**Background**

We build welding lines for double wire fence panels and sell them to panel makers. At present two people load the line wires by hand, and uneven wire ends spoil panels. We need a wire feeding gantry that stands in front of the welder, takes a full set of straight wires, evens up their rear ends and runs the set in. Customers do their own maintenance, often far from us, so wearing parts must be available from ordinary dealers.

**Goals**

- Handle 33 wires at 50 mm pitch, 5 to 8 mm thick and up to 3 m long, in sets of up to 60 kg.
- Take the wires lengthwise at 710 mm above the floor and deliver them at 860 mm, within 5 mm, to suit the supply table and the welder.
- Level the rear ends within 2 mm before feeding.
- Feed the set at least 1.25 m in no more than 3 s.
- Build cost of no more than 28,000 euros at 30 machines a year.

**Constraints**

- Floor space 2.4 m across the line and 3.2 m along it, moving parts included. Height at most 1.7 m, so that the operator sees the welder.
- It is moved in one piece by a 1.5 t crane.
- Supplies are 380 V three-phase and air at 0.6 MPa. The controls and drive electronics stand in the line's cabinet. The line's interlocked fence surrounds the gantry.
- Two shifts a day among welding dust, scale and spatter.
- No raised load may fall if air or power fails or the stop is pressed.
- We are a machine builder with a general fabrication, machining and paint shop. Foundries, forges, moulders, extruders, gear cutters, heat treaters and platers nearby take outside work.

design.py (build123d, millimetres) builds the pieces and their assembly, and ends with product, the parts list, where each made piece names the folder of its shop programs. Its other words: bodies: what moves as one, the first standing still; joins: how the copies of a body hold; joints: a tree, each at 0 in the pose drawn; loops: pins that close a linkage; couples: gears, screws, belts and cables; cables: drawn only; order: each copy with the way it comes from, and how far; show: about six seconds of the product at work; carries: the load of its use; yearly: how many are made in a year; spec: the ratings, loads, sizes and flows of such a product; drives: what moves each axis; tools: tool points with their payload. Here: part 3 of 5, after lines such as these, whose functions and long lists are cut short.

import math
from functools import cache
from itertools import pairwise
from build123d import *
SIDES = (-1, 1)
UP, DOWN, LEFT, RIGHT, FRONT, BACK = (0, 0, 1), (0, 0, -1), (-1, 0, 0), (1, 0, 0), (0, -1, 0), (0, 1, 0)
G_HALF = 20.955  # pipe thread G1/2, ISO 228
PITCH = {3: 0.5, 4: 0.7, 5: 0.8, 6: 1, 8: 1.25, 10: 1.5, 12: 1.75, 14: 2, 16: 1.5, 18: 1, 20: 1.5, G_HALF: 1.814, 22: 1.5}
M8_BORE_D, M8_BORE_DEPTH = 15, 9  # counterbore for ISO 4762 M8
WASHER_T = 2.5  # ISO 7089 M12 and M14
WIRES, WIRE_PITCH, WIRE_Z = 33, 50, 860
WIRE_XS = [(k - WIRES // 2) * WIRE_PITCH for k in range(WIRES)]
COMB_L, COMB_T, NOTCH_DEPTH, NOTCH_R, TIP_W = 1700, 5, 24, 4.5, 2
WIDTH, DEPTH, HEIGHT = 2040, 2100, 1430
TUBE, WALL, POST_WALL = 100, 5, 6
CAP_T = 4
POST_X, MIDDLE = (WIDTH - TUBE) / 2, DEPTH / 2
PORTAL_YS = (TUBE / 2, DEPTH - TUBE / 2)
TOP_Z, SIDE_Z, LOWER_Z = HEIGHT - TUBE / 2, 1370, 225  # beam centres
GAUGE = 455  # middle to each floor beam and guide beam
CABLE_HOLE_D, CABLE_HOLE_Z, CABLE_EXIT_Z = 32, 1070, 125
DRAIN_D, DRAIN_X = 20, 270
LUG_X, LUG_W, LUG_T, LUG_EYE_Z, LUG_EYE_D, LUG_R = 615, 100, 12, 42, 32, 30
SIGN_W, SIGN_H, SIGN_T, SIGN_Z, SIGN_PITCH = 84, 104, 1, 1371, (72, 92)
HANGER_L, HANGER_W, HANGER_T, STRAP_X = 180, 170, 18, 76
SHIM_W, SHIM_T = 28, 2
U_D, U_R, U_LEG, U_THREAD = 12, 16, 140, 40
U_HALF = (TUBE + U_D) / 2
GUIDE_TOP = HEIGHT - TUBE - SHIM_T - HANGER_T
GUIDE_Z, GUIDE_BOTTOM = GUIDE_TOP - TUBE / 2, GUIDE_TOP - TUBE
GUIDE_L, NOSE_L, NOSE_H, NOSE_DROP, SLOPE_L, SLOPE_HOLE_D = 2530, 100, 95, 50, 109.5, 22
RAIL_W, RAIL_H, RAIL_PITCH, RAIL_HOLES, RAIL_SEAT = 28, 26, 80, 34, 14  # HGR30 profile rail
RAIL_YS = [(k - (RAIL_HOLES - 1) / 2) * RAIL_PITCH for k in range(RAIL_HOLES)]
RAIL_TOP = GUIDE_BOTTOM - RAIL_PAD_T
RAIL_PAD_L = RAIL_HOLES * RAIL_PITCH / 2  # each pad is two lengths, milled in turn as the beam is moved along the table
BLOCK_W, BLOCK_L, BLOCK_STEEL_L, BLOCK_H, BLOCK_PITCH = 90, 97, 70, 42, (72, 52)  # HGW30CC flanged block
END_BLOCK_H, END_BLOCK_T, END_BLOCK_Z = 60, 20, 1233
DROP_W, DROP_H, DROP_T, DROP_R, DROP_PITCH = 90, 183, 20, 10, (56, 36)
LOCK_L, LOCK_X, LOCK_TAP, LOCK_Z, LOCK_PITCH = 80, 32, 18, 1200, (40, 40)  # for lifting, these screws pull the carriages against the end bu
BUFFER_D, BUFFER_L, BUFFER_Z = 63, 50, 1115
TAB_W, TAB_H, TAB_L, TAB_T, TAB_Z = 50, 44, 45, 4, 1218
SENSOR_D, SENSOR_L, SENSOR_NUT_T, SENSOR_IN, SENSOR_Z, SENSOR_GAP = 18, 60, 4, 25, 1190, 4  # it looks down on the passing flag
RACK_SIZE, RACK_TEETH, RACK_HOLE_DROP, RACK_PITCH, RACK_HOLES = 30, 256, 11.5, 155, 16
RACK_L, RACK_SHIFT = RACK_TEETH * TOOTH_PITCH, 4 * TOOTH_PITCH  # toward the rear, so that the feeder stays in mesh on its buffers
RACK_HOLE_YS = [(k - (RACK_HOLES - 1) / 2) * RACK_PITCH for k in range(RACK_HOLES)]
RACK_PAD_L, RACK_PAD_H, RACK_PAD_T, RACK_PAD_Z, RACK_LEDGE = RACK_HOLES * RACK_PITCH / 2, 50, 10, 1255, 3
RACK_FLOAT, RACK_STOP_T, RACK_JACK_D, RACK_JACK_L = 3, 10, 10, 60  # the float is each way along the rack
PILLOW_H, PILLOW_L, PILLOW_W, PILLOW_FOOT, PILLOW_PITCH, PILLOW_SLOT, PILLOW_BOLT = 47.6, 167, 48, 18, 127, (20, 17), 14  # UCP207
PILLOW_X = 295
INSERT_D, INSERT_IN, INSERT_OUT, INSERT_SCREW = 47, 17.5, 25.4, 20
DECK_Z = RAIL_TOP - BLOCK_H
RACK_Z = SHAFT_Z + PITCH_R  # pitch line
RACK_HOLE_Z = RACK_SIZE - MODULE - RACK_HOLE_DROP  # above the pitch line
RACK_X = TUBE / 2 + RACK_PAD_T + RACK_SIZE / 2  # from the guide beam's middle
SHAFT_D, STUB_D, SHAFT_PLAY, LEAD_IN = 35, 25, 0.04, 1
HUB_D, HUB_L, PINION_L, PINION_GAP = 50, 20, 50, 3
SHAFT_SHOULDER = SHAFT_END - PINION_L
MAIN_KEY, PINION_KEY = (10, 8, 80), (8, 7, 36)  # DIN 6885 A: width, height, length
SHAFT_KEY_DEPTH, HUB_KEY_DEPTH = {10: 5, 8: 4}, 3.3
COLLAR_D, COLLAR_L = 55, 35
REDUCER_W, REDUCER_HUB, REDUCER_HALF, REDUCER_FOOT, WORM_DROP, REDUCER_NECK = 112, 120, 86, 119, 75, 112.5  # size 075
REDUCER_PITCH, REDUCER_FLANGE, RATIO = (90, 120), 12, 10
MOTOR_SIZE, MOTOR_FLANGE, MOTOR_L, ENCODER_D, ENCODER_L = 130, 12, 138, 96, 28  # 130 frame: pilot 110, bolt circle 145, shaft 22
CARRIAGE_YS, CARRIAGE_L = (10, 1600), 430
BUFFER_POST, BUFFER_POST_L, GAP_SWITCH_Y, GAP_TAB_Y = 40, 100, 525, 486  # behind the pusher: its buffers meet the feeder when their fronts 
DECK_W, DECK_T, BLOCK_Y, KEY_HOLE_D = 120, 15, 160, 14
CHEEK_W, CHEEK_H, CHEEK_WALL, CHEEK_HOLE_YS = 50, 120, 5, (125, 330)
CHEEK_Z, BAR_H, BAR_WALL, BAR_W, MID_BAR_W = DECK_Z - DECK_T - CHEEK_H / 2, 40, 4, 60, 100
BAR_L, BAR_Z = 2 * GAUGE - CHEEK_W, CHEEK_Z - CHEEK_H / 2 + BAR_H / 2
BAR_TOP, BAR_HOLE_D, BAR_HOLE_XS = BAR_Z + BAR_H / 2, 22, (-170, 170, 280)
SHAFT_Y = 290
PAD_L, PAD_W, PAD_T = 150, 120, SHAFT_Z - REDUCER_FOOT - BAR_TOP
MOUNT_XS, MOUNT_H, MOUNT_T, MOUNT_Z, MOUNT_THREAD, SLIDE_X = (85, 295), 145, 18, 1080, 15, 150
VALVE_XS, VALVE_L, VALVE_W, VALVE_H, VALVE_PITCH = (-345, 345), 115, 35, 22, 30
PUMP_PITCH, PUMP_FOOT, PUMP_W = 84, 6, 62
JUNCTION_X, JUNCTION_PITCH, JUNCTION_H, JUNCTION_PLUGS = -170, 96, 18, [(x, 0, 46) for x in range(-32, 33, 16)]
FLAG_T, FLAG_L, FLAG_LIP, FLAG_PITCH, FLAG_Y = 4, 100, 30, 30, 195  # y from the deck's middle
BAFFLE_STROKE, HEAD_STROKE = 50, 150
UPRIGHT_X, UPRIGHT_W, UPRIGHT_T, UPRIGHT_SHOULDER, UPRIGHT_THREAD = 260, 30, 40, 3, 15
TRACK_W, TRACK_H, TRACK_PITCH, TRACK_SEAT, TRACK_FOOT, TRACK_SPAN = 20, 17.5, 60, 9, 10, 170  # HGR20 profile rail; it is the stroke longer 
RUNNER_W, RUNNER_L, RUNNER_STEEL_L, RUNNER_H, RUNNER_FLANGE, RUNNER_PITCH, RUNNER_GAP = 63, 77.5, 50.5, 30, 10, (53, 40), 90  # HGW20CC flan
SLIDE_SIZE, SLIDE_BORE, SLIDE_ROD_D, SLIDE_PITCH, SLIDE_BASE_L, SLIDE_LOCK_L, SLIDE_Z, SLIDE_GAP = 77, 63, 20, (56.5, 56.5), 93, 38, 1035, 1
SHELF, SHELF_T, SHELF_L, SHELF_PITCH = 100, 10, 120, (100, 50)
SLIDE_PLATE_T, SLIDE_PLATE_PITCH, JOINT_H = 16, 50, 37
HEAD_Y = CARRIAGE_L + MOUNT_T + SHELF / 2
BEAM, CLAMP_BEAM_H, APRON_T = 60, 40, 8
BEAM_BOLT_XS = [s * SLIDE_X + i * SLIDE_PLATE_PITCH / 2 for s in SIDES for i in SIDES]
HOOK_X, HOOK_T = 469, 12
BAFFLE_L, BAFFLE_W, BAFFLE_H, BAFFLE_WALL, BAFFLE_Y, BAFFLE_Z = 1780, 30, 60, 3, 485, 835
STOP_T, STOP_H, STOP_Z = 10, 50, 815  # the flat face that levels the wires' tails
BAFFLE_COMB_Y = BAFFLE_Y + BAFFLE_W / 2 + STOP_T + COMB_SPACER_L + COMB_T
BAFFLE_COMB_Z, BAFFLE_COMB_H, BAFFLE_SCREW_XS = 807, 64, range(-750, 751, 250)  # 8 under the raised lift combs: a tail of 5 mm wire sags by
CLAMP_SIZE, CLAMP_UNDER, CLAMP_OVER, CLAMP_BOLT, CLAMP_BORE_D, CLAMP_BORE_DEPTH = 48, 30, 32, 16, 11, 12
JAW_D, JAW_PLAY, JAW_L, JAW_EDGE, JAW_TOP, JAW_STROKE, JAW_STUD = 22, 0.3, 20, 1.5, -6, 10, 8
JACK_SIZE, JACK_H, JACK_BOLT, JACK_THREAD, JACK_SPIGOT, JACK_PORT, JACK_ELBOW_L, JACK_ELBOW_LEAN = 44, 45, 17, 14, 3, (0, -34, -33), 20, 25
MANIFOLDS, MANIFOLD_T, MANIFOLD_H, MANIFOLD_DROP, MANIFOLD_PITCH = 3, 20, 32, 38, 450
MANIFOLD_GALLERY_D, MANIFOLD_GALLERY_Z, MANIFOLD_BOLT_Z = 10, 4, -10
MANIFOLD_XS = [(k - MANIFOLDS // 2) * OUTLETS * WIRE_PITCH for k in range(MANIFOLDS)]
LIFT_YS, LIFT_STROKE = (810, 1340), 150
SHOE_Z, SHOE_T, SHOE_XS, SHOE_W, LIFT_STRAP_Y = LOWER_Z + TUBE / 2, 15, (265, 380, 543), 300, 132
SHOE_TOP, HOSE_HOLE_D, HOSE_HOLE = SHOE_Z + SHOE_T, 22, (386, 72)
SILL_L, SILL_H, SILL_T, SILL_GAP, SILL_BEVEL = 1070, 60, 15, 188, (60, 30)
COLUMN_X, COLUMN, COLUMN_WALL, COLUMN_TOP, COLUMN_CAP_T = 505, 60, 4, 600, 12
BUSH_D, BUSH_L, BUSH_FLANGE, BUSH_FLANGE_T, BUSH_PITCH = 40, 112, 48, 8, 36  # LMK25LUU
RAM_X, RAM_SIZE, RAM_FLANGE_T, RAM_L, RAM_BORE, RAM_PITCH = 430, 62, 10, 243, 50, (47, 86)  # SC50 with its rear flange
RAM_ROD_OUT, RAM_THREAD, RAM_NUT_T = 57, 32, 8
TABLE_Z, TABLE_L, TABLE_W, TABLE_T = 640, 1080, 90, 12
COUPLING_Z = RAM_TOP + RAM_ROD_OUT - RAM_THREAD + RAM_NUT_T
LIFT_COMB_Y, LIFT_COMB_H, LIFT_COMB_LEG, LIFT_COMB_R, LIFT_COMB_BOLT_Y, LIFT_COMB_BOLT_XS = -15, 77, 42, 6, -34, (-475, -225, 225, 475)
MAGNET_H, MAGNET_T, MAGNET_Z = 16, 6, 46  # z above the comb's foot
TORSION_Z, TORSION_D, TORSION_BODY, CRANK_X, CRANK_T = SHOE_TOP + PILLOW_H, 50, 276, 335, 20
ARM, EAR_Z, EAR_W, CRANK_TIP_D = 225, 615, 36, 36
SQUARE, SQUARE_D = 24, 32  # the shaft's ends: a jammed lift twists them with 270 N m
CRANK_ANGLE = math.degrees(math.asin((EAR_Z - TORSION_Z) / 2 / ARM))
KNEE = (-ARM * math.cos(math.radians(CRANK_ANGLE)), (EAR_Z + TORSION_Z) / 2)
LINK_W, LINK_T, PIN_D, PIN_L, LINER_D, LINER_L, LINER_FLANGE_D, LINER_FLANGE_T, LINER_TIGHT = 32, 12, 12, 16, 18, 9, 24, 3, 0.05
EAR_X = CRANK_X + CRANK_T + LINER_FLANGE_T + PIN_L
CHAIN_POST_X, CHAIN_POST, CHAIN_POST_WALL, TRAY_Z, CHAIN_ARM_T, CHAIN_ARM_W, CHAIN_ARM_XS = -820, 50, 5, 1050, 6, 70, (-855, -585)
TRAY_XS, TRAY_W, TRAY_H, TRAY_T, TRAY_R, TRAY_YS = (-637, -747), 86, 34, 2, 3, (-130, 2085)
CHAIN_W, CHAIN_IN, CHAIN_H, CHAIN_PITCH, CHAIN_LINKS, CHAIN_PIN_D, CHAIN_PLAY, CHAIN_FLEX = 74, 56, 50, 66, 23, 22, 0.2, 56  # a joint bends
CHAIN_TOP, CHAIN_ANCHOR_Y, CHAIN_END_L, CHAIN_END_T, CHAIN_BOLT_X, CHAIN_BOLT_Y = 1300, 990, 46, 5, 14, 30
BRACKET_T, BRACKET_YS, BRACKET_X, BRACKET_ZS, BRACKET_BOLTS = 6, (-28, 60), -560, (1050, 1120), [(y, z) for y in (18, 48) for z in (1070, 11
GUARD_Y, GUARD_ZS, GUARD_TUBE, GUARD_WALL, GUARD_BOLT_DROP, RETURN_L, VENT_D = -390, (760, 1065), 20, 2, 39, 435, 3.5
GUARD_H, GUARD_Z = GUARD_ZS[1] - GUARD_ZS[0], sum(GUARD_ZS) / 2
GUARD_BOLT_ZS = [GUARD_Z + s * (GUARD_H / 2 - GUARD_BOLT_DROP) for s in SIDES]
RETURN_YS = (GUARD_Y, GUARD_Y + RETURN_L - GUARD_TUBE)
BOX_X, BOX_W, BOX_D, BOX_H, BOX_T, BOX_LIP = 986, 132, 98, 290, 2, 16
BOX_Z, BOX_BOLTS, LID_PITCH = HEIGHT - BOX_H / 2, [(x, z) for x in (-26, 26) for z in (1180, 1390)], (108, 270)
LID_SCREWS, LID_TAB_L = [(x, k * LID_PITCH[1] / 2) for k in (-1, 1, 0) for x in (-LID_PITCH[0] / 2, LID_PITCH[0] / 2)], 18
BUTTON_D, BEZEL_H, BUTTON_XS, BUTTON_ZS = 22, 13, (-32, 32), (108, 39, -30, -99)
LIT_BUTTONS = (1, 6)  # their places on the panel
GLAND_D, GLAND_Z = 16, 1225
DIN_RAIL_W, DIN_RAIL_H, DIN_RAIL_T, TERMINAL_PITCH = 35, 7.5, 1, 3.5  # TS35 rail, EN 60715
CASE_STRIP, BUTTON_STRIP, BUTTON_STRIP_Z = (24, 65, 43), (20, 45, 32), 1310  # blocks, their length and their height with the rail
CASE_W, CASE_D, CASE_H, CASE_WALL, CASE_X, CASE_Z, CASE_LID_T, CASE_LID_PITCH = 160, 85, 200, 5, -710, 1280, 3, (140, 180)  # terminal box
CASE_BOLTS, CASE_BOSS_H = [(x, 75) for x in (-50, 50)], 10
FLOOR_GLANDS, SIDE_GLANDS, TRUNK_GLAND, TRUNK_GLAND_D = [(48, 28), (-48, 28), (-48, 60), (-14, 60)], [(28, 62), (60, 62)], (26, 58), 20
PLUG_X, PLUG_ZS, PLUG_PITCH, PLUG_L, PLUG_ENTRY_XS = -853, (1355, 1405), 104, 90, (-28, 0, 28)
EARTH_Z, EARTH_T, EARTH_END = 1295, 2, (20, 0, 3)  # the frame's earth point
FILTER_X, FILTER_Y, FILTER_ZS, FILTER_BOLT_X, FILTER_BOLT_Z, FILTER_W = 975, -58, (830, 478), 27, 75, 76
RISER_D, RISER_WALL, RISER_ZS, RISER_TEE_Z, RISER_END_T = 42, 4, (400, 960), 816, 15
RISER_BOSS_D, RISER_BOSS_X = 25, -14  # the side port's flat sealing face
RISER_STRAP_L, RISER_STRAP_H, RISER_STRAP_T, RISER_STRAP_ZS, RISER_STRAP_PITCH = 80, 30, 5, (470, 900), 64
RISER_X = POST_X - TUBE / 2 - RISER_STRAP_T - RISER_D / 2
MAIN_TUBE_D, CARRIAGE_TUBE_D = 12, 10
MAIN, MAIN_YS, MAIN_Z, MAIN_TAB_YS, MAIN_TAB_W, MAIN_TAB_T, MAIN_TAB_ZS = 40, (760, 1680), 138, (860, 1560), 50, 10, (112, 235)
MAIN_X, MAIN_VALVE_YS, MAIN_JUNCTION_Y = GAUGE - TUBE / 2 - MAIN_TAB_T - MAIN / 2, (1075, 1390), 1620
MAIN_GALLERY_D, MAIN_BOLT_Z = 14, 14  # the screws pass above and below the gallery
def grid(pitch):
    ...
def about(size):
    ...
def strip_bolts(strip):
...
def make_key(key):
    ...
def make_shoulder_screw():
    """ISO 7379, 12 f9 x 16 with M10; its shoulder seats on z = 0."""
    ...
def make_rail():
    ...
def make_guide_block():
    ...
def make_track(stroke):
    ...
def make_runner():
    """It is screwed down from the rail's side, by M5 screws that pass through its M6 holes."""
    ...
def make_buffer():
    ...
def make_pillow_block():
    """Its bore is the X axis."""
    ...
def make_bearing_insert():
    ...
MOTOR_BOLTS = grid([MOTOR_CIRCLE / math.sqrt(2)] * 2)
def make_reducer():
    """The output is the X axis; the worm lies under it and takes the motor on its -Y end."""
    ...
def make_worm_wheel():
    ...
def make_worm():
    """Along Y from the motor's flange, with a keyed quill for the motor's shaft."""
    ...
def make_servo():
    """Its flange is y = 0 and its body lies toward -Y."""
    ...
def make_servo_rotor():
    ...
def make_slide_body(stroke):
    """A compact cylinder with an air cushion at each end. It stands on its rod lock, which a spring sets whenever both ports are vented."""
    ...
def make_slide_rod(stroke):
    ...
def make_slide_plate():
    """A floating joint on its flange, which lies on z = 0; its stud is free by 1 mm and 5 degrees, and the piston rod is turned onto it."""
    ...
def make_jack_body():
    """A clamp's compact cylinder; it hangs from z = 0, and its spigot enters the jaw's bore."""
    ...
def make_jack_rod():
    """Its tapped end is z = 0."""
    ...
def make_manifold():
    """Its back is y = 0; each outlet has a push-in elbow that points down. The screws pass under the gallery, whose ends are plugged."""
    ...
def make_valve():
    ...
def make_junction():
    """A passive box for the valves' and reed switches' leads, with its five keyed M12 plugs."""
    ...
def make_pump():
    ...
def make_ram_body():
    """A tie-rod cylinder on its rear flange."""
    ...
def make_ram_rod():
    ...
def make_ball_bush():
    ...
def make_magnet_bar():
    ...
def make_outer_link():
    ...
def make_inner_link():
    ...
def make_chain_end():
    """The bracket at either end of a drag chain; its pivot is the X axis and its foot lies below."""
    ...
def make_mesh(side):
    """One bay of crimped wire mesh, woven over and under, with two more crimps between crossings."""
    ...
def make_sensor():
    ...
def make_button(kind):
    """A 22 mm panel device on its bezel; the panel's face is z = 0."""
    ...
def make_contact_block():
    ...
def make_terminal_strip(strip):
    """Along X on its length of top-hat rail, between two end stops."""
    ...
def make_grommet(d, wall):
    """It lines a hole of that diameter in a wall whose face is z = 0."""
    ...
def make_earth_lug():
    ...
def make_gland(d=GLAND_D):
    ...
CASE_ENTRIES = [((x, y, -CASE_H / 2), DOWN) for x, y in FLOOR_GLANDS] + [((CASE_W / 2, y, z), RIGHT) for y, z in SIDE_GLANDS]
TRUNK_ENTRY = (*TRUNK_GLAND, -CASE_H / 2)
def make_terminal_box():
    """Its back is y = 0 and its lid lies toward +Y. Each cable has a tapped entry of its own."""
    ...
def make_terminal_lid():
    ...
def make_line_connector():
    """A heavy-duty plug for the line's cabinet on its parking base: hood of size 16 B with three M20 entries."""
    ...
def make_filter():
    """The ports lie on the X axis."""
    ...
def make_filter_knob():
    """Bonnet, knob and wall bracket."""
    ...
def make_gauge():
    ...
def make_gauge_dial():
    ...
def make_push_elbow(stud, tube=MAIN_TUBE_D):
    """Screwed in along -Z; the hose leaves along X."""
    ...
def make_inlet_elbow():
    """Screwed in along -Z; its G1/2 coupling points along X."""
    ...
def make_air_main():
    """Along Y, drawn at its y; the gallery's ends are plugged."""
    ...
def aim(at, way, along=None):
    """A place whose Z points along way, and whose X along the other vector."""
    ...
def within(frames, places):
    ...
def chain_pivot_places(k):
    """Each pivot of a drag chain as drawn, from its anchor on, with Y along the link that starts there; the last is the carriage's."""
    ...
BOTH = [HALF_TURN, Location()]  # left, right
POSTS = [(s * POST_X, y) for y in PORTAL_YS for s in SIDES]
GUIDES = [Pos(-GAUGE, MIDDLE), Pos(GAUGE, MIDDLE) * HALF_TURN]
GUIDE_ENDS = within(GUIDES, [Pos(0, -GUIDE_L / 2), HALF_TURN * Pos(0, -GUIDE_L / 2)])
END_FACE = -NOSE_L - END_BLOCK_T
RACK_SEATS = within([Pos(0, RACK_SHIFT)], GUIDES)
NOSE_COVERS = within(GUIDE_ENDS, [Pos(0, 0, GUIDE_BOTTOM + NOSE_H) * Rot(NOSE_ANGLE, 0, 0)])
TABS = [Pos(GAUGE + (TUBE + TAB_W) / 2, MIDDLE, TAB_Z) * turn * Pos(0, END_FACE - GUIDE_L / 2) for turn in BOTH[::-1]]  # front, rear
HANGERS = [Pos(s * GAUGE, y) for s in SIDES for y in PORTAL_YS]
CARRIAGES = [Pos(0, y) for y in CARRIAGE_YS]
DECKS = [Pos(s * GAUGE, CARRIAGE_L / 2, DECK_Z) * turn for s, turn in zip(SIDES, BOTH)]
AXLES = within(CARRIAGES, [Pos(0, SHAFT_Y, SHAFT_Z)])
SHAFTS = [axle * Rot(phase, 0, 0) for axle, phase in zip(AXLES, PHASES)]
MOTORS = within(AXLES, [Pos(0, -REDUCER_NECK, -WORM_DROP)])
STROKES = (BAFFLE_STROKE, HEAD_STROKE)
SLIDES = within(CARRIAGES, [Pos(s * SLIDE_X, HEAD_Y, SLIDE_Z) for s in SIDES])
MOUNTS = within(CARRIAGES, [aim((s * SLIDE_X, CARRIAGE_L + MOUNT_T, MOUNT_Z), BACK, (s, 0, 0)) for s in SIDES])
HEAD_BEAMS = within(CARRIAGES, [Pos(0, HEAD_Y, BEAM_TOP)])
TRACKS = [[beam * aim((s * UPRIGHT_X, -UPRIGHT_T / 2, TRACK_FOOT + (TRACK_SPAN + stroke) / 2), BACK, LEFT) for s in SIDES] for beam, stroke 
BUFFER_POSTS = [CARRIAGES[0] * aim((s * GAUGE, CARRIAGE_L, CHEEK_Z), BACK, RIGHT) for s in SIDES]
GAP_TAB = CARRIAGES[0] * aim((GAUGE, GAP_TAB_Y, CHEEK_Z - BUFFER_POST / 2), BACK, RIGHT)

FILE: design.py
RACK_STOPS = within(RACK_SEATS, [aim((RACK_X, s * RACK_PAD_L, RACK_Z + RACK_HOLE_Z), (0, s, 0), RIGHT) for s in SIDES])
PIVOTS = [chain_pivot_places(k) for k in (0, 1)]
CHAIN_FEET = [Pos(x, CHAIN_BOLT_Y, -CHAIN_H / 2) for x in (-CHAIN_BOLT_X, CHAIN_BOLT_X)]
ANCHORS = [Pos(pivots[0].position) for pivots in PIVOTS]
CHAIN_ENDS = [pivots[-1] * Rot(0, 180, 0) for pivots in PIVOTS]
FLAGS = [carriage * DECKS[1] * Pos(DECK_W / 2, s * FLAG_Y, -DECK_T / 2) for carriage, s in zip(CARRIAGES, SIDES)]
CLAMPS = [CARRIAGES[1] * Pos(x, HEAD_Y, WIRE_Z) for x in WIRE_XS]
LIFTS = [Pos(0, y) for y in LIFT_YS]
LIFT_ENDS = within(LIFTS, BOTH)
TORSIONS = within(LIFTS, [Pos(0, 0, TORSION_Z) * Rot(90 - CRANK_ANGLE, 0, 0)])  # Z points along the cranks
LIFT_COMBS = within(LIFTS, [Pos(0, LIFT_COMB_Y, TABLE_Z + TABLE_T)])
LINK_WAY = (0, -KNEE[0], EAR_Z - KNEE[1])
LINKS = within(LIFTS, [aim((s * (CRANK_X + CRANK_T + LINER_FLANGE_T), *KNEE), (s, 0, 0), LINK_WAY) for s in SIDES])
PILLOWS = within(AXLES + within(LIFTS, [Pos(0, 0, TORSION_Z)]), [turn * Pos(PILLOW_X, 0) for turn in BOTH])
RAMS = within(LIFTS, [Pos(s * RAM_X, 0, SHOE_TOP) for s in SIDES])
U_BOLTS = within(HANGERS, [Pos(s * STRAP_X, 0, HEIGHT) * Rot(0, 0, 90) for s in SIDES])
LIFT_U_BOLTS = within(LIFTS, [Pos(x, y, LOWER_Z - TUBE / 2) * Rot(180, 0, 0) for x, y in grid((2 * GAUGE, 2 * LIFT_STRAP_Y))])
U_SEATS = [seat for bolts, t in ((U_BOLTS, SHIM_T + HANGER_T), (LIFT_U_BOLTS, SHOE_T)) for seat in within(bolts, [aim((s * U_HALF, 0, -TUBE - t), DOWN) for s in SIDES])]
PILLOW_SEATS = within(PILLOWS, [Pos(0, s * PILLOW_PITCH / 2, PILLOW_FOOT - PILLOW_H) for s in SIDES])
VALVES = [CARRIAGES[k] * Pos(x, CARRIAGE_L - BAR_W / 2, BAR_TOP) for k, x in ((0, VALVE_XS[0]), (1, VALVE_XS[0]), (1, VALVE_XS[1]))]
VALVES += [Pos(MAIN_X, y, MAIN_Z + MAIN / 2) * Rot(0, 0, 90) for y in MAIN_VALVE_YS]
JUNCTIONS = within(CARRIAGES, [Pos(JUNCTION_X, CARRIAGE_L - BAR_W / 2, BAR_TOP)]) + [Pos(MAIN_X, MAIN_JUNCTION_Y, MAIN_Z + MAIN / 2) * Rot(0, 0, 90)]
PUMPS = within(CARRIAGES, [Pos(0, CARRIAGE_L - BAR_W / 2 + 6, BAR_TOP)])
LID = aim((BOX_X, -BOX_D, BOX_Z), FRONT, RIGHT)
PANEL = [LID * Pos(x, z, BOX_T) for x, z in BUTTONS]
CASE = Pos(CASE_X, DEPTH, CASE_Z)
CASE_GLANDS = [CASE * aim(at, way, BACK) for at, way in CASE_ENTRIES]
PLUGS = [Pos(PLUG_X, DEPTH, z) for z in PLUG_ZS]
EARTH = aim((CHAIN_POST_X, PORTAL_YS[1] + CHAIN_POST / 2, EARTH_Z), BACK, LEFT)
STRIPS = [aim((BOX_X, -BOX_T, BUTTON_STRIP_Z), FRONT, UP), CASE * aim((0, CASE_BOSS_H, 0), BACK, RIGHT)]
FILTERS = [Pos(FILTER_X, FILTER_Y, z) for z in FILTER_ZS]
UPPER_IN, UPPER_OUT, LOWER_IN, LOWER_OUT = [place * aim((s * FILTER_W / 2, 0, 0), (s, 0, 0), way) for place, outlet in zip(FILTERS, (UP, DOWN)) for s, way in zip(SIDES, (UP, outlet))]
RISER = Pos(RISER_X, PORTAL_YS[0])
RETURN_X, GUARD_X = (WIDTH + GUARD_TUBE) / 2, (WIDTH - GUARD_TUBE) / 2
RAIL_RISE = (GUARD_H - GUARD_TUBE) / 2

AT = {
    "Left post": [Pos(*POSTS[0])],
    "Right post": [Pos(*POSTS[1])],
    "Rear post": [Pos(*post) for post in POSTS[2:]],
    "Foot": [Pos(*post) for post in POSTS],
    "Post cap": [Pos(*post, HEIGHT - CAP_T) for post in POSTS],
    "Top beam": [Pos(0, y, TOP_Z) for y in PORTAL_YS],
    "Lower beam": [Pos(0, y, LOWER_Z) * turn for y, turn in zip(PORTAL_YS, BOTH[::-1])],
    "Long beam": [Pos(s * x, MIDDLE, z) for x, z in ((POST_X, SIDE_Z), (GAUGE, LOWER_Z)) for s in SIDES],
    "Lug": [aim((s * LUG_X, y + LUG_T / 2, HEIGHT), FRONT, RIGHT) for y in PORTAL_YS for s in SIDES],
    "Chain post": [Pos(CHAIN_POST_X, y) for y in PORTAL_YS],
    "Chain arm": [Pos(sum(CHAIN_ARM_XS) / 2, y, TRAY_Z - CHAIN_ARM_T) for y in PORTAL_YS],
    "Tray": [Pos(x, 0, TRAY_Z) for x in TRAY_XS],
    "Main tab": [aim((GAUGE - TUBE / 2, y, MAIN_Z), LEFT, FRONT) for y in MAIN_TAB_YS],
    "Sign": [aim((-POST_X, 0, SIGN_Z), FRONT, RIGHT)],
    "Sign screw": [aim((x - POST_X, -SIGN_T, SIGN_Z + z), FRONT) for x, z in grid(SIGN_PITCH)],
    "Lock screw": [aim((x - POST_X, 0, LOCK_Z + z), FRONT) for x, z in grid(LOCK_PITCH)],

    "Guide tube": within(GUIDES, [Pos(0, 0, GUIDE_Z)]),
    "Nose": within(GUIDE_ENDS, [Pos(0, 0, GUIDE_BOTTOM)]),
    "Nose cover": NOSE_COVERS,
    "End block": within(GUIDE_ENDS, [aim((0, -NOSE_L, END_BLOCK_Z), FRONT, RIGHT)]),
    "Hanger plate": within(HANGERS, [Pos(0, 0, GUIDE_TOP)]),
    "Shim": within(HANGERS, [Pos(x, 0, GUIDE_TOP + HANGER_T) for x in about(2 * STRAP_X)]),
    "Rail pad": within(GUIDES, [Pos(0, y, RAIL_TOP) for y in about(RAIL_PAD_L)]),
    "Rack pad": within(RACK_SEATS, [Pos(TUBE / 2, y, RACK_PAD_Z) for y in about(RACK_PAD_L)]),
    "Rack stop": RACK_STOPS,
    "Sensor tab": TABS,
    "Rail": within(GUIDES, [Pos(0, 0, RAIL_TOP)]),
    "Rail screw": within(GUIDES, [aim((0, y, RAIL_TOP - RAIL_SEAT), DOWN) for y in RAIL_YS]),
    "Rack": within(RACK_SEATS, [Pos(RACK_X, 0, RACK_Z)]),
    "Rack screw": within(RACK_SEATS, [aim((RACK_X + RACK_SIZE / 2 - M8_BORE_DEPTH, y, RACK_Z + RACK_HOLE_Z), RIGHT) for y in RACK_HOLE_YS]),
    "Rack jack": within(RACK_STOPS, [Pos(0, 0, RACK_L / 2 - RACK_PAD_L + RACK_JACK_L)]),
    "Rack jack nut": within(RACK_STOPS, [Pos(0, 0, RACK_STOP_T)]),
    "Drop plate": within(GUIDE_ENDS, [aim((0, END_FACE, END_BLOCK_Z), FRONT, RIGHT)]),
    "Drop screw": within(GUIDE_ENDS, [aim((x, END_FACE - DROP_T + M8_BORE_DEPTH, END_BLOCK_Z + z), FRONT) for x, z in grid(DROP_PITCH)]),
    "Buffer": within(GUIDE_ENDS, [aim((0, END_FACE, BUFFER_Z), BACK)]),
    "Sensor": within(TABS, [aim((0, SENSOR_IN, SENSOR_Z - TAB_Z), DOWN)]),
    "Sensor nut": within(TABS, [aim((0, SENSOR_IN, z), way, BACK) for z, way in ((0, DOWN), (TAB_T, UP))]),
    "U-bolt": U_BOLTS,
    "Lift U-bolt": LIFT_U_BOLTS,
    "Strap washer": U_SEATS,
    "Strap nut": within(U_SEATS, [Pos(0, 0, WASHER_T)]),

    "Cheek": within(CARRIAGES, [Pos(s * GAUGE, 0, CHEEK_Z) for s in SIDES]),
    "Cheek cap": within(CARRIAGES, [aim((s * GAUGE, y, CHEEK_Z), way, RIGHT) for s in SIDES for y, way in ((CAP_T, FRONT), (CARRIAGE_L - CAP_T, BACK))]),
    "Deck": within(CARRIAGES, DECKS),
    "Front bar": within(CARRIAGES, [Pos(0, BAR_W / 2, BAR_Z)]),
    "Mid bar": within(CARRIAGES, [Pos(0, SHAFT_Y, BAR_Z)]),
    "Rear bar": within(CARRIAGES, [Pos(0, CARRIAGE_L - BAR_W / 2, BAR_Z)]),
    "Pedestal": within(CARRIAGES, [Pos(s * PILLOW_X, SHAFT_Y, BAR_TOP) for s in SIDES]),
    "Bearing seat": within(CARRIAGES, [Pos(s * PILLOW_X, SHAFT_Y, DECK_Z) for s in SIDES]),
    "Reducer pad": within(AXLES, [Pos(0, 0, -REDUCER_FOOT)]),
    "Slide mount": MOUNTS,
    "Buffer post": BUFFER_POSTS,
    "Carriage buffer": within(BUFFER_POSTS, [Pos(0, 0, BUFFER_POST_L)]),
    "Switch tab": [GAP_TAB],
    "Gap switch": [GAP_TAB * Pos(0, SENSOR_IN, GAP_SWITCH_Y - GAP_TAB_Y)],
    "Switch nut": [GAP_TAB * aim((0, SENSOR_IN, z), way, RIGHT) for z, way in ((0, DOWN), (TAB_T, UP))],
    "Guide block": within(CARRIAGES, within(DECKS, [Pos(0, s * BLOCK_Y, BLOCK_H) for s in SIDES])),
    "Block screw": within(CARRIAGES, within(DECKS, [aim((x, s * BLOCK_Y + y, -DECK_T), DOWN) for s in SIDES for x, y in grid(BLOCK_PITCH)])),
    "Flag": FLAGS,
    "Flag screw": [flag * aim((FLAG_T, y, 0), RIGHT) for flag, s in zip(FLAGS, SIDES) for y in (0, -s * FLAG_PITCH)],
    "Short bracket": CARRIAGES[:1],
    "Long bracket": CARRIAGES[1:],
    "Bracket screw": within(CARRIAGES, [aim((-GAUGE - CHEEK_W / 2 - BRACKET_T, y, z), LEFT) for y, z in BRACKET_BOLTS]),
    "Chain anchor": ANCHORS,
    "Chain end": CHAIN_ENDS,
    "Outer link": [place for pivots in PIVOTS for place in pivots[:-1:2]],
    "Inner link": [place for pivots in PIVOTS for place in pivots[1:-1:2]],
    "Chain screw": within(within(CHAIN_ENDS, CHAIN_FEET), [aim((0, 0, -BRACKET_T), DOWN)]),
    "Anchor screw": within(within(ANCHORS, CHAIN_FEET), [aim((0, 0, -TRAY_T), DOWN)]),
    "Chain nut": within(within(CHAIN_ENDS, CHAIN_FEET), [Pos(0, 0, CHAIN_END_T)]),
    "Anchor nut": within(within(ANCHORS, CHAIN_FEET), [Pos(0, 0, CHAIN_END_T)]),
    "Reducer": AXLES,
    "Worm wheel": SHAFTS,
    "Worm": MOTORS,
    "Reducer screw": within(AXLES, [aim((x, y, -REDUCER_FOOT - PAD_T), DOWN) for x, y in grid(REDUCER_PITCH)]),
    "Reducer nut": within(AXLES, [Pos(x, y, REDUCER_FLANGE - REDUCER_FOOT) for x, y in grid(REDUCER_PITCH)]),
    "Servo": MOTORS,
    "Servo rotor": MOTORS,
    "Servo screw": within(MOTORS, [aim((x, -MOTOR_FLANGE, z), FRONT) for x, z in MOTOR_BOLTS]),
    "Cross shaft": SHAFTS,
    "Main key": within(SHAFTS, [Pos(0, 0, SHAFT_D / 2 - SHAFT_KEY_DEPTH[MAIN_KEY[0]])]),
    "Pinion key": within(SHAFTS, [Pos(x, 0, d / 2 - SHAFT_KEY_DEPTH[key[0]]) for key, x, d in CROSS_KEYS[1:]]),
    "Pinion": within(SHAFTS, [aim((s * SHAFT_SHOULDER, 0, 0), (s, 0, 0), UP) for s in SIDES]),
    "Pinion screw": within(SHAFTS, [aim((s * (SHAFT_SHOULDER + HUB_L / 2), 0, -(STUB_D - SHAFT_PLAY) / 2 - 12), DOWN) for s in SIDES]),
    "Collar": within(SHAFTS, [aim((s * REDUCER_HUB / 2, 0, 0), (s, 0, 0), DOWN) for s in SIDES]),
    "Collar screw": within(SHAFTS, [Rot(a, 0, 0) * Pos(s * (REDUCER_HUB + COLLAR_L) / 2, 0, (SHAFT_D - SHAFT_PLAY) / 2 + 10) for s in SIDES for a in (0, s * 90)]),
    "Pillow block": PILLOWS,
    "Bearing insert": PILLOWS,
    "Insert screw": within(PILLOWS, [Pos(INSERT_SCREW, 0, (SHAFT_D - SHAFT_PLAY) / 2 + 6)]),
    "Pillow washer": PILLOW_SEATS,
    "Pillow bolt": within(PILLOW_SEATS, [Pos(0, 0, WASHER_T)]),
    "Shelf": SLIDES,
    "Slide screw": within(MOUNTS, [Pos(x, y, SHELF_T) for x, y in grid(SHELF_PITCH)]),
    "Slide body": SLIDES[:2],
    "Slide rod": SLIDES[:2],
    "Head cylinder": SLIDES[2:],
    "Head rod": SLIDES[2:],
    "Cylinder screw": within(SLIDES, [aim((x, y, -SHELF_T), DOWN) for x, y in grid(SLIDE_PITCH)]),
    "Slide plate": within(HEAD_BEAMS, [Pos(s * SLIDE_X, 0) for s in SIDES]),
    "Beam screw": within(HEAD_BEAMS, [Pos(x, 0, SLIDE_PLATE_T) for x in BEAM_BOLT_XS]),
    "Runner": within(MOUNTS, [Pos(UPRIGHT_X - SLIDE_X, y, RUNNER_H) for y in about(RUNNER_GAP)]),
    "Runner screw": within(MOUNTS, [Pos(x, y, RUNNER_FLANGE) for x, y in RUNNER_BOLTS]),
    "Baffle upright": TRACKS[0],
    "Head upright": TRACKS[1],
    "Baffle track": TRACKS[0],
    "Head track": TRACKS[1],
    "Track screw": [screw for tracks, stroke in zip(TRACKS, STROKES) for screw in within(tracks, [aim((0, y, -TRACK_SEAT), DOWN) for y in track_holes(stroke)])],
    "Valve": VALVES,
    "Valve screw": within(VALVES, [Pos(s * VALVE_PITCH / 2, 0, VALVE_H) for s in SIDES]),
    "Junction": JUNCTIONS,
    "Junction screw": within(JUNCTIONS, [Pos(s * JUNCTION_PITCH / 2, 0, JUNCTION_H) for s in SIDES]),
    "Oil pump": PUMPS,
    "Pump screw": within(PUMPS, [Pos(s * PUMP_PITCH / 2, 0, PUMP_FOOT) for s in SIDES]),

    "Yoke": HEAD_BEAMS[:1],
    "Hook plate": [CARRIAGES[0] * aim((x, 0, 0), RIGHT, BACK) for x in (-HOOK_X - HOOK_T, HOOK_X)],
    "Baffle bar": [CARRIAGES[0] * Pos(0, BAFFLE_Y, BAFFLE_Z)],
    "Stop bar": [CARRIAGES[0] * aim((0, BAFFLE_Y + BAFFLE_W / 2 + STOP_T, STOP_Z), FRONT, RIGHT)],

    "Comb spacer": [CARRIAGES[0] * aim((x, BAFFLE_COMB_Y - COMB_T, BAFFLE_Z), FRONT) for x in BAFFLE_SCREW_XS],
    "Baffle comb": [CARRIAGES[0] * aim((0, BAFFLE_COMB_Y, BAFFLE_COMB_Z), FRONT, RIGHT)],
    "Baffle screw": [CARRIAGES[0] * aim((x, BAFFLE_COMB_Y, BAFFLE_Z), BACK) for x in BAFFLE_SCREW_XS],
    "Clamp beam": HEAD_BEAMS[1:],
    "Apron": [HEAD_BEAMS[1] * aim((0, -BEAM / 2, 0), FRONT, RIGHT)],
    "Beam cap": [HEAD_BEAMS[1] * aim((s * COMB_L / 2, 0, -BEAM / 2), (s, 0, 0), BACK) for s in SIDES],
    "Clamp spacer": within(CLAMPS, [Pos(0, 0, CLAMP_OVER)]),
    "Clamp block": CLAMPS,
    "Clamp screw": within(CLAMPS, [aim((x, y, CLAMP_BORE_DEPTH - CLAMP_UNDER), DOWN) for x, y in CLAMP_BOLTS]),
    "Jack body": within(CLAMPS, [Pos(0, 0, -CLAMP_UNDER)]),
    "Jack rod": within(CLAMPS, [Pos(0, 0, JAW_TOP - JAW_L)]),
    "Jaw": within(CLAMPS, [Pos(0, 0, JAW_TOP - JAW_L)]),
    "Jaw stud": within(CLAMPS, [Pos(0, 0, JAW_TOP - JAW_L + JAW_STUD)]),
    "Jack screw": within(CLAMPS, [aim((x, y, -CLAMP_UNDER - JACK_H), DOWN) for x, y in JACK_BOLTS]),
    "Manifold": [HEAD_BEAMS[1] * Pos(x, -BEAM / 2 - APRON_T, -MANIFOLD_DROP) for x in MANIFOLD_XS],
    "Manifold screw": [HEAD_BEAMS[1] * aim((x, -BEAM / 2 - APRON_T - MANIFOLD_T, MANIFOLD_BOLT_Z - MANIFOLD_DROP), FRONT) for x in MANIFOLD_BOLT_XS],

    "Shoe": within(LIFT_ENDS, [Pos(0, 0, SHOE_Z)]),
    "Sill": within(LIFT_ENDS, [aim((0, -SILL_GAP / 2, SHOE_TOP), FRONT, RIGHT)]),
    "Column": within(LIFT_ENDS, [Pos(COLUMN_X, 0, SHOE_TOP)]),
    "Column cap": within(LIFT_ENDS, [Pos(COLUMN_X, 0, COLUMN_TOP)]),
    "Ball bush": within(LIFT_ENDS, [Pos(COLUMN_X, 0, COLUMN_TOP + COLUMN_CAP_T)]),
    "Bush screw": within(LIFT_ENDS, [Pos(COLUMN_X + x, y, COLUMN_TOP + COLUMN_CAP_T + BUSH_FLANGE_T) for x, y in grid((BUSH_PITCH, BUSH_PITCH))]),
    "Guide rod": within(LIFT_ENDS, [Pos(COLUMN_X, 0, TABLE_Z)]),
    "Ram body": RAMS,
    "Ram rod": RAMS,
    "Ram screw": within(RAMS, [Pos(x, y, RAM_FLANGE_T) for x, y in grid(RAM_PITCH)]),
    "Rod nut": within(LIFT_ENDS, [Pos(RAM_X, 0, COUPLING_Z - RAM_NUT_T)]),
    "Coupling": within(LIFT_ENDS, [Pos(RAM_X, 0, COUPLING_Z)]),
    "Table": within(LIFTS, [Pos(0, 0, TABLE_Z)]),
    "Table screw": within(LIFT_ENDS, [Pos(x, 0, TABLE_Z + TABLE_T) for x in (RAM_X, COLUMN_X)]),
    "Ear": within(LIFT_ENDS, [aim((EAR_X, 0, EAR_Z), RIGHT, BACK)]),
    "Lift comb": LIFT_COMBS,
    "Comb screw": within(LIFT_COMBS, [Pos(x, LIFT_COMB_BOLT_Y - LIFT_COMB_Y, COMB_T) for x in LIFT_COMB_BOLT_XS]),
    "Magnet bar": within(LIFT_COMBS, [Pos(x, -COMB_T, MAGNET_Z) for x in MANIFOLD_XS]),
    "Magnet screw": within(LIFT_COMBS, [aim((x, -COMB_T - MAGNET_T, MAGNET_Z), FRONT) for x in WIRE_XS]),
    "Torsion shaft": TORSIONS,
    "Crank": within(TORSIONS, [aim((s * CRANK_X, 0, 0), (s, 0, 0), UP) for s in SIDES]),
    "Crank screw": within(TORSIONS, [aim((s * (CRANK_X + CRANK_T / 2), 0, -(SQUARE - SHAFT_PLAY) / 2 - 12), DOWN) for s in SIDES]),
    "Link": LINKS,
    "Liner": within(LINKS, [Location(), aim((ARM, 0, LINK_T), DOWN)]),
    "Knee pin": within(LINKS, [Pos(0, 0, -LINER_FLANGE_T)]),
    "Ear pin": within(LINKS, [aim((ARM, 0, PIN_L), DOWN)]),

    "Guard rail": [aim((0, GUARD_Y, GUARD_Z + s * RAIL_RISE), (0, -s, 0), RIGHT) for s in SIDES],
    "Guard upright": [aim((s * GUARD_X, GUARD_Y, GUARD_Z), (0, s, 0), UP) for s in SIDES],
    "Guard stile": [Pos(0, GUARD_Y, GUARD_Z)],
    "Left mesh": [Pos(0, GUARD_Y, GUARD_Z)],
    "Right mesh": [Pos(0, GUARD_Y, GUARD_Z)],
    "Return rail": [aim((side * RETURN_X, sum(RETURN_YS) / 2, GUARD_Z + s * RAIL_RISE), (s, 0, 0), BACK) for side in SIDES for s in SIDES],
    "Return upright": [aim((side * RETURN_X, y, GUARD_Z), (-s, 0, 0), UP) for side in SIDES for s, y in zip(SIDES, RETURN_YS)],
    "Return screw": [aim((s * (RETURN_X + GUARD_TUBE / 2), RETURN_YS[1], z), (s, 0, 0)) for s in SIDES for z in GUARD_BOLT_ZS],
    "Guard screw": [aim((s * (RETURN_X + GUARD_TUBE / 2), GUARD_Y, z), (s, 0, 0)) for s in SIDES for z in GUARD_BOLT_ZS],
    "Guard nut": [aim((s * (GUARD_X - GUARD_TUBE / 2), GUARD_Y, z), (-s, 0, 0)) for s in SIDES for z in GUARD_BOLT_ZS],

    "Box body": [Pos(BOX_X, 0, BOX_Z)],
    "Box end": [Pos(BOX_X, 0, BOX_Z - BOX_H / 2), Pos(BOX_X, 0, HEIGHT) * Rot(0, 180, 0)],
    "Box screw": [aim((POST_X + x, -BOX_T, z), FRONT) for x, z in BOX_BOLTS],
    "Box lid": [LID],
    "Lid tab": [LID * Pos(x, z, -BOX_T) * turn for (x, z), turn in zip(LID_SCREWS[4:], BOTH[::-1])],
    "Lid screw": [LID * Pos(x, z, BOX_T) for x, z in LID_SCREWS],
    "Lid nut": [LID * aim((x, z, -BOX_T), DOWN) for x, z in LID_SCREWS],
    "Stop button": PANEL[:1],
    "Lamp": [PANEL[n] for n in LIT_BUTTONS],
    "Push button": PANEL[2:6],
    "Selector": PANEL[7:],
    "Contact block": within(PANEL, [Pos(0, 0, -BOX_T)]),
    "Gland": [aim((POST_X, 0, GLAND_Z), BACK)],
    "Gland nut": [aim((POST_X, -BOX_T, GLAND_Z), FRONT)],
    "Button strip": STRIPS[:1],
    "Terminal strip": STRIPS[1:],
    "Strip screw": [place * Pos(x, 0, DIN_RAIL_T) for place, strip in zip(STRIPS, (BUTTON_STRIP, CASE_STRIP)) for x in strip_bolts(strip)],
    "Terminal box": [CASE],
    "Terminal lid": [CASE * Pos(0, CASE_D)],
    "Case gland": CASE_GLANDS,
    "Trunk gland": [CASE * aim(TRUNK_ENTRY, DOWN, BACK)],
    "Case screw": [CASE * aim((x, CASE_WALL, z), BACK) for x, z in CASE_BOLTS],
    "Case lid screw": [CASE * aim((x, CASE_D + CASE_LID_T, z), BACK) for x, z in grid(CASE_LID_PITCH)],
    "Line connector": PLUGS,
    "Connector screw": within(PLUGS, [aim((x, 4, 0), BACK) for x in about(PLUG_PITCH)]),
    "Earth lug": [EARTH],
    "Earth screw": [EARTH * Pos(0, 0, EARTH_T)],
    "Filter": FILTERS,
    "Filter knob": FILTERS,
    "Gauge": FILTERS,
    "Gauge dial": FILTERS,
    "Filter screw": within(FILTERS, [aim((s * FILTER_BOLT_X, -FILTER_Y - 3, FILTER_BOLT_Z), FRONT) for s in SIDES]),
    "Riser": [RISER],
    "Riser end": [RISER * aim((0, 0, z), way) for z, way in zip(RISER_ZS, (DOWN, UP))],
    "Riser boss": [RISER * aim((RISER_BOSS_X, 0, RISER_TEE_Z), LEFT)],
    "Riser strap": [RISER * aim((RISER_D / 2, 0, z), RIGHT, BACK) for z in RISER_STRAP_ZS],
    "Riser screw": [RISER * aim((RISER_D / 2, s * RISER_STRAP_PITCH / 2, z), LEFT) for z in RISER_STRAP_ZS for s in SIDES],
    "Inlet elbow": [RISER * aim((0, 0, RISER_ZS[0] - RISER_END_T), DOWN, LEFT)],
    "Push elbow": [RISER * aim((0, 0, RISER_ZS[1] + RISER_END_T), UP, (-1, -1, 0)), RISER * aim((RISER_BOSS_X - RISER_END_T, 0, RISER_TEE_Z), LEFT, DOWN)],
    "Filter elbow": [UPPER_IN, LOWER_IN, LOWER_OUT],
    "Feeder elbow": [UPPER_OUT],
    "Grommet": [carriage * aim((s * CHEEK_W / 2 - GAUGE, y, CHEEK_Z), (s, 0, 0)) for carriage in CARRIAGES for y in CHEEK_HOLE_YS for s in SIDES],
    "Post grommet": [aim((POST_X, 0, CABLE_HOLE_Z), FRONT), aim((POST_X - TUBE / 2, PORTAL_YS[0], CABLE_EXIT_Z), LEFT)],
    "Hose grommet": [aim((DRAIN_X, TUBE, LOWER_Z), BACK)],
    "Nose grommet": within(NOSE_COVERS[2:], [Pos(0, -SLOPE_L / 3, CAP_T)]),
    "Air main": [Pos(MAIN_X, 0, MAIN_Z)],
    "Main screw": [aim((MAIN_X - MAIN / 2, y, MAIN_Z + s * MAIN_BOLT_Z), LEFT) for y in MAIN_TAB_YS for s in SIDES],
}


def placed(name, piece):
    return [place * piece for place in AT[name]]


if __name__ == "__main__":
    assembly = Compound(children=[
        *placed("Left post", make_left_post()),  # Left post
        *placed("Right post", make_right_post()),  # Right post
        *placed("Rear post", make_rear_post()),  # Rear post
        *placed("Foot", make_foot()),  # Foot
        *placed("Post cap", make_post_cap()),  # Post cap
        *placed("Top beam", make_top_beam()),  # Top beam
        *placed("Lower beam", make_lower_beam()),  # Lower beam
        *placed("Long beam", make_long_beam()),  # Long beam
        *placed("Lug", make_lug()),  # Lug
        *placed("Chain post", make_chain_post()),  # Chain post
        *placed("Chain arm", make_chain_arm()),  # Chain arm
        *placed("Tray", make_tray()),  # Tray
        *placed("Main tab", make_main_tab()),  # Main tab
        *placed("Sign", make_sign()),  # Sign
        *placed("Sign screw", make_button_screw(3, 6)),  # Sign screw
        *placed("Lock screw", make_hex_bolt(8, 13, 5.3, LOCK_L)),  # Lock screw
        *placed("Guide tube", make_guide_tube()),  # Guide tube
        *placed("Nose", make_nose()),  # Nose
        *placed("Nose cover", make_nose_cover()),  # Nose cover
        *placed("End block", make_end_block()),  # End block
        *placed("Hanger plate", make_hanger_plate()),  # Hanger plate
        *placed("Shim", make_shim()),  # Shim
        *placed("Rail pad", make_rail_pad()),  # Rail pad
        *placed("Rack pad", make_rack_pad()),  # Rack pad
        *placed("Rack stop", make_rack_stop()),  # Rack stop
        *placed("Sensor tab", make_sensor_tab()),  # Sensor tab
        *placed("Rail", make_rail()),  # Rail
        *placed("Rail screw", make_cap_screw(8, 25)),  # Rail screw
        *placed("Rack", make_rack()),  # Rack
        *placed("Rack screw", make_cap_screw(8, 30)),  # Rack screw
        *placed("Rack jack", make_set_screw(RACK_JACK_D, RACK_JACK_L)),  # Rack jack
        *placed("Rack jack nut", make_nut(RACK_JACK_D, 16, 5)),  # Rack jack nut
        *placed("Drop plate", make_drop_plate()),  # Drop plate
        *placed("Drop screw", make_cap_screw(8, 25)),  # Drop screw
        *placed("Buffer", make_buffer()),  # Buffer
        *placed("Sensor", make_sensor()),  # Sensor
        *placed("Sensor nut", make_nut(SENSOR_D, 24, SENSOR_NUT_T)),  # Sensor nut
        *placed("U-bolt", make_u_bolt()),  # U-bolt
        *placed("Lift U-bolt", make_u_bolt()),  # Lift U-bolt
        *placed("Strap washer", make_washer(U_D)),  # Strap washer
        *placed("Strap nut", make_lock_nut(12, 18, 10.8, 14.4)),  # Strap nut
        *placed("Cheek", make_cheek()),  # Cheek
        *placed("Cheek cap", make_cheek_cap()),  # Cheek cap
        *placed("Deck", make_deck()),  # Deck
        *placed("Front bar", make_front_bar()),  # Front bar
        *placed("Mid bar", make_mid_bar()),  # Mid bar
        *placed("Rear bar", make_rear_bar()),  # Rear bar
        *placed("Pedestal", make_pedestal()),  # Pedestal
        *placed("Bearing seat", make_bearing_seat()),  # Bearing seat
        *placed("Reducer pad", make_reducer_pad()),  # Reducer pad
        *placed("Slide mount", make_slide_mount()),  # Slide mount
        *placed("Buffer post", make_buffer_post()),  # Buffer post
        *placed("Carriage buffer", make_buffer()),  # Carriage buffer
        *placed("Switch tab", make_sensor_tab()),  # Switch tab
        *placed("Gap switch", make_sensor()),  # Gap switch
        *placed("Switch nut", make_nut(SENSOR_D, 24, SENSOR_NUT_T)),  # Switch nut
        *placed("Guide block", make_guide_block()),  # Guide block
        *placed("Block screw", make_cap_screw(10, 30)),  # Block screw
        *placed("Flag", make_flag()),  # Flag
        *placed("Flag screw", make_cap_screw(5, 12)),  # Flag screw
        *placed("Short bracket", make_short_bracket()),  # Short bracket
        *placed("Long bracket", make_long_bracket()),  # Long bracket
        *placed("Bracket screw", make_cap_screw(5, 12)),  # Bracket screw
        *placed("Chain anchor", make_chain_end()),  # Chain anchor
        *placed("Chain end", make_chain_end()),  # Chain end
        *placed("Outer link", make_outer_link()),  # Outer link
        *placed("Inner link", make_inner_link()),  # Inner link
        *placed("Chain screw", make_cap_screw(6, 20)),  # Chain screw
        *placed("Anchor screw", make_cap_screw(6, 16)),  # Anchor screw
        *placed("Chain nut", make_lock_nut(6, 10, 5.2, 7)),  # Chain nut
        *placed("Anchor nut", make_lock_nut(6, 10, 5.2, 7)),  # Anchor nut
        *placed("Reducer", make_reducer()),  # Reducer
        *placed("Worm wheel", make_worm_wheel()),  # Worm wheel
        *placed("Worm", make_worm()),  # Worm
        *placed("Reducer screw", make_cap_screw(10, 50)),  # Reducer screw
        *placed("Reducer nut", make_lock_nut(10, 16, 8.4, 11.4)),  # Reducer nut
        *placed("Servo", make_servo()),  # Servo
        *placed("Servo rotor", make_servo_rotor()),  # Servo rotor
        *placed("Servo screw", make_cap_screw(8, 25)),  # Servo screw
        *placed("Cross shaft", make_cross_shaft()),  # Cross shaft
        *placed("Main key", make_key(MAIN_KEY)),  # Main key
        *placed("Pinion key", make_key(PINION_KEY)),  # Pinion key
        *placed("Pinion", make_pinion()),  # Pinion
        *placed("Pinion screw", make_set_screw(8, 12)),  # Pinion screw
        *placed("Collar", make_collar()),  # Collar
        *placed("Collar screw", make_set_screw(8, 10)),  # Collar screw
        *placed("Pillow block", make_pillow_block()),  # Pillow block
        *placed("Bearing insert", make_bearing_insert()),  # Bearing insert
        *placed("Insert screw", make_set_screw(6, 6)),  # Insert screw
        *placed("Pillow washer", make_washer(PILLOW_BOLT)),  # Pillow washer
        *placed("Pillow bolt", make_hex_bolt(PILLOW_BOLT, 21, 8.8, 35)),  # Pillow bolt
        *placed("Shelf", make_shelf()),  # Shelf
        *placed("Slide screw", make_cap_screw(8, 20)),  # Slide screw
        *placed("Slide body", make_slide_body(BAFFLE_STROKE)),  # Slide body
        *placed("Slide rod", make_slide_rod(BAFFLE_STROKE)),  # Slide rod
        *placed("Head cylinder", make_slide_body(HEAD_STROKE)),  # Head cylinder
        *placed("Head rod", make_slide_rod(HEAD_STROKE)),  # Head rod
        *placed("Cylinder screw", make_cap_screw(8, 25)),  # Cylinder screw
        *placed("Slide plate", make_slide_plate()),  # Slide plate
        *placed("Beam screw", make_cap_screw(6, 25)),  # Beam screw
        *placed("Runner", make_runner()),  # Runner
        *placed("Runner screw", make_cap_screw(5, 20)),  # Runner screw
        *placed("Baffle upright", make_baffle_upright()),  # Baffle upright
        *placed("Head upright", make_head_upright()),  # Head upright
        *placed("Baffle track", make_track(BAFFLE_STROKE)),  # Baffle track
        *placed("Head track", make_track(HEAD_STROKE)),  # Head track
        *placed("Track screw", make_cap_screw(5, 20)),  # Track screw
        *placed("Valve", make_valve()),  # Valve
        *placed("Valve screw", make_cap_screw(4, 30)),  # Valve screw
        *placed("Junction", make_junction()),  # Junction
        *placed("Junction screw", make_cap_screw(4, 25)),  # Junction screw
        *placed("Oil pump", make_pump()),  # Oil pump
        *placed("Pump screw", make_cap_screw(4, 10)),  # Pump screw
        *placed("Yoke", make_yoke()),  # Yoke
        *placed("Hook plate", make_hook_plate()),  # Hook plate
        *placed("Baffle bar", make_baffle_bar()),  # Baffle bar
        *placed("Stop bar", make_stop_bar()),  # Stop bar
        *placed("Comb spacer", make_comb_spacer()),  # Comb spacer
        *placed("Baffle comb", make_baffle_comb()),  # Baffle comb
        *placed("Baffle screw", make_cap_screw(6, 45)),  # Baffle screw
        *placed("Clamp beam", make_clamp_beam()),  # Clamp beam
        *placed("Apron", make_apron()),  # Apron
        *placed("Beam cap", make_beam_cap()),  # Beam cap
        *placed("Clamp spacer", make_clamp_spacer()),  # Clamp spacer
        *placed("Clamp block", make_clamp_block()),  # Clamp block
        *placed("Clamp screw", make_cap_screw(6, 110)),  # Clamp screw
        *placed("Jack body", make_jack_body()),  # Jack body
        *placed("Jack rod", make_jack_rod()),  # Jack rod
        *placed("Jaw", make_jaw()),  # Jaw
        *placed("Jaw stud", make_stud()),  # Jaw stud
        *placed("Jack screw", make_cap_screw(5, 55)),  # Jack screw
        *placed("Manifold", make_manifold()),  # Manifold
        *placed("Manifold screw", make_cap_screw(5, 25)),  # Manifold screw
        *placed("Shoe", make_shoe()),  # Shoe
        *placed("Sill", make_sill()),  # Sill
        *placed("Column", make_column()),  # Column
        *placed("Column cap", make_column_cap()),  # Column cap
        *placed("Ball bush", make_ball_bush()),  # Ball bush
        *placed("Bush screw", make_cap_screw(5, 20)),  # Bush screw
        *placed("Guide rod", make_guide_rod()),  # Guide rod
        *placed("Ram body", make_ram_body()),  # Ram body
        *placed("Ram rod", make_ram_rod()),  # Ram rod
        *placed("Ram screw", make_cap_screw(8, 20)),  # Ram screw
        *placed("Rod nut", make_nut(16, 24, RAM_NUT_T)),  # Rod nut
        *placed("Coupling", make_coupling()),  # Coupling
        *placed("Table", make_table()),  # Table
        *placed("Table screw", make_cap_screw(10, 30)),  # Table screw
        *placed("Ear", make_ear()),  # Ear
        *placed("Lift comb", make_lift_comb()),  # Lift comb
        *placed("Comb screw", make_cap_screw(8, 16)),  # Comb screw
        *placed("Magnet bar", make_magnet_bar()),  # Magnet bar
        *placed("Magnet screw", make_cap_screw(5, 12)),  # Magnet screw
        *placed("Torsion shaft", make_torsion_shaft()),  # Torsion shaft
        *placed("Crank", make_crank()),  # Crank
        *placed("Crank screw", make_set_screw(8, 12)),  # Crank screw
        *placed("Link", make_link()),  # Link
        *placed("Liner", make_liner()),  # Liner
        *placed("Knee pin", make_shoulder_screw()),  # Knee pin
        *placed("Ear pin", make_shoulder_screw()),  # Ear pin
        *placed("Guard rail", make_guard_rail()),  # Guard rail
        *placed("Guard upright", make_guard_upright()),  # Guard upright
        *placed("Guard stile", make_guard_stile()),  # Guard stile
        *placed("Left mesh", make_mesh(-1)),  # Left mesh
        *placed("Right mesh", make_mesh(1)),  # Right mesh
        *placed("Return rail", make_return_rail()),  # Return rail
        *placed("Return upright", make_guard_upright()),  # Return upright
        *placed("Return screw", make_cap_screw(6, 30)),  # Return screw
        *placed("Guard screw", make_cap_screw(6, 50)),  # Guard screw
        *placed("Guard nut", make_lock_nut(6, 10, 5.2, 7)),  # Guard nut
        *placed("Box body", make_box_body()),  # Box body
        *placed("Box end", make_box_end()),  # Box end
        *placed("Box screw", make_cap_screw(5, 10)),  # Box screw
        *placed("Box lid", make_box_lid()),  # Box lid
        *placed("Lid tab", make_lid_tab()),  # Lid tab
        *placed("Lid screw", make_button_screw(4, 8)),  # Lid screw
        *placed("Lid nut", make_clinch_nut()),  # Lid nut
        *placed("Stop button", make_button("stop")),  # Stop button
        *placed("Lamp", make_button("lamp")),  # Lamp
        *placed("Push button", make_button("push")),  # Push button
        *placed("Selector", make_button("selector")),  # Selector
        *placed("Contact block", make_contact_block()),  # Contact block
        *placed("Gland", make_gland()),  # Gland
        *placed("Gland nut", make_nut(16, 24, 8)),  # Gland nut
        *placed("Button strip", make_terminal_strip(BUTTON_STRIP)),  # Button strip
        *placed("Terminal strip", make_terminal_strip(CASE_STRIP)),  # Terminal strip
        *placed("Strip screw", make_cap_screw(4, 8)),  # Strip screw
        *placed("Terminal box", make_terminal_box()),  # Terminal box
        *placed("Terminal lid", make_terminal_lid()),  # Terminal lid
        *placed("Case gland", make_gland()),  # Case gland
        *placed("Trunk gland", make_gland(TRUNK_GLAND_D)),  # Trunk gland
        *placed("Case screw", make_cap_screw(5, 12)),  # Case screw
        *placed("Case lid screw", make_button_screw(4, 12)),  # Case lid screw
        *placed("Line connector", make_line_connector()),  # Line connector
        *placed("Connector screw", make_cap_screw(5, 10)),  # Connector screw
        *placed("Earth lug", make_earth_lug()),  # Earth lug
        *placed("Earth screw", make_cap_screw(5, 8)),  # Earth screw
        *placed("Filter", make_filter()),  # Filter
        *placed("Filter knob", make_filter_knob()),  # Filter knob
        *placed("Gauge", make_gauge()),  # Gauge
        *placed("Gauge dial", make_gauge_dial()),  # Gauge dial
        *placed("Filter screw", make_cap_screw(6, 10)),  # Filter screw
        *placed("Riser", make_riser()),  # Riser
        *placed("Riser end", make_riser_end()),  # Riser end
        *placed("Riser boss", make_riser_boss()),  # Riser boss
        *placed("Riser strap", make_riser_strap()),  # Riser strap
        *placed("Riser screw", make_cap_screw(6, 12)),  # Riser screw
        *placed("Inlet elbow", make_inlet_elbow()),  # Inlet elbow
        *placed("Push elbow", make_push_elbow(16)),  # Push elbow
        *placed("Filter elbow", make_push_elbow(G_HALF)),  # Filter elbow
        *placed("Feeder elbow", make_push_elbow(G_HALF, CARRIAGE_TUBE_D)),  # Feeder elbow
        *placed("Grommet", make_grommet(CABLE_HOLE_D, CHEEK_WALL)),  # Grommet
        *placed("Post grommet", make_grommet(CABLE_HOLE_D, POST_WALL)),  # Post grommet
        *placed("Hose grommet", make_grommet(DRAIN_D, WALL)),  # Hose grommet
        *placed("Nose grommet", make_grommet(SLOPE_HOLE_D, CAP_T)),  # Nose grommet
        *placed("Air main", make_air_main()),  # Air main
        *placed("Main screw", make_cap_screw(6, 50)),  # Main screw
    ])


# ---- The product


def copies(name, unit=0, units=1):
    """The names of a piece's copies; with units, those of one carriage, lift or guide beam."""
    count = len(AT[name]) // units
    return [f"{name}-{unit * count + n + 1}" for n in range(count)]


def gather(unit, units, *names):
    return [copy for name in names for copy in copies(name, unit, units)]


def made(name, finish, material="mild steel S235", folder=None, **more):
    return {name: {"folder": folder or name.lower().replace(" ", "_").replace("-", "_"), "material": material, "finish": finish, **more}}


def thread(d, start, way, length, male=False):
    return {"male": male, "d": d, "pitch": PITCH[d], "from": list(start), "to": [a + b * length for a, b in zip(start, way)]}


def bought(what, finish, material, grams, threads=()):
    return {"bought": what, "finish": finish, "material": material, "grams": grams, **({"threads": list(threads)} if threads else {})}


GREY, ORANGE, LIGHT, BLACK, BLUE = "#8d9199 paint", "#e8872a paint", "#b9bcbf paint", "black plastic", "#27479c plastic"
REDUCER = "worm gearbox reducer NMRV075, 10:1, hollow output 35, input for 130 servo"
SERVO = "AC servo motor 130 frame, 1.5 kW 380 V, 7.2 N m, 3000 rpm, 17-bit absolute encoder, with thermal protector"
PILLOW = "pillow block bearing UCP207, sealed"
SLIDE, HEAD_SLIDE = (f"compact air cylinder, bore 63, stroke {stroke}, with air cushions at both ends, spring-set rod lock and its shuttle valve, two-way flow controls and reed switches" for stroke in STROKES)
JACK = "compact air cylinder, bore 32, stroke 10, spring return, with centring spigot and push-in elbow"
RAM = "tie-rod air cylinder SC50 x 150, cushioned, with rear flange, flow controls, pilot check valves with bleed buttons, and reed switches"
FILTER = "filter regulator AW4000, ports G1/2, with gauge and bracket"
ENCLOSURE = "terminal box 160 x 200 x 88, IP65, tapped for its glands"
CHAIN = "drag chain 40 x 56, pitch 66, bend radius 70, 23 links, with end brackets and strain relief combs"
BUTTON_THREAD = [thread(BUTTON_D, (0, 0, 0), DOWN, 14, True)]
U_THREADS = [thread(U_D, (s * U_HALF, 0, -U_LEG), UP, U_THREAD, True) for s in SIDES]
SLIDE_THREADS, ROD_THREADS = [thread(8, (x, y, 0), UP, 18) for x, y in grid(SLIDE_PITCH)], [thread(10, (0, 0, -SLIDE_GAP), UP, 16)]

PIECES = {}
for name in ("Left post", "Right post", "Rear post", "Foot", "Post cap", "Top beam", "Lower beam", "Long beam", "Lug", "Chain post", "Chain arm", "Main tab",
             "Guide tube", "Nose", "Nose cover", "End block", "Hanger plate", "Rail pad", "Rack pad", "Rack stop", "Sensor tab",
             "Yoke", "Baffle upright", "Hook plate", "Baffle bar", "Stop bar", "Column", "Column cap", "Table", "Ear", "Return rail"):
    PIECES |= made(name, GREY)
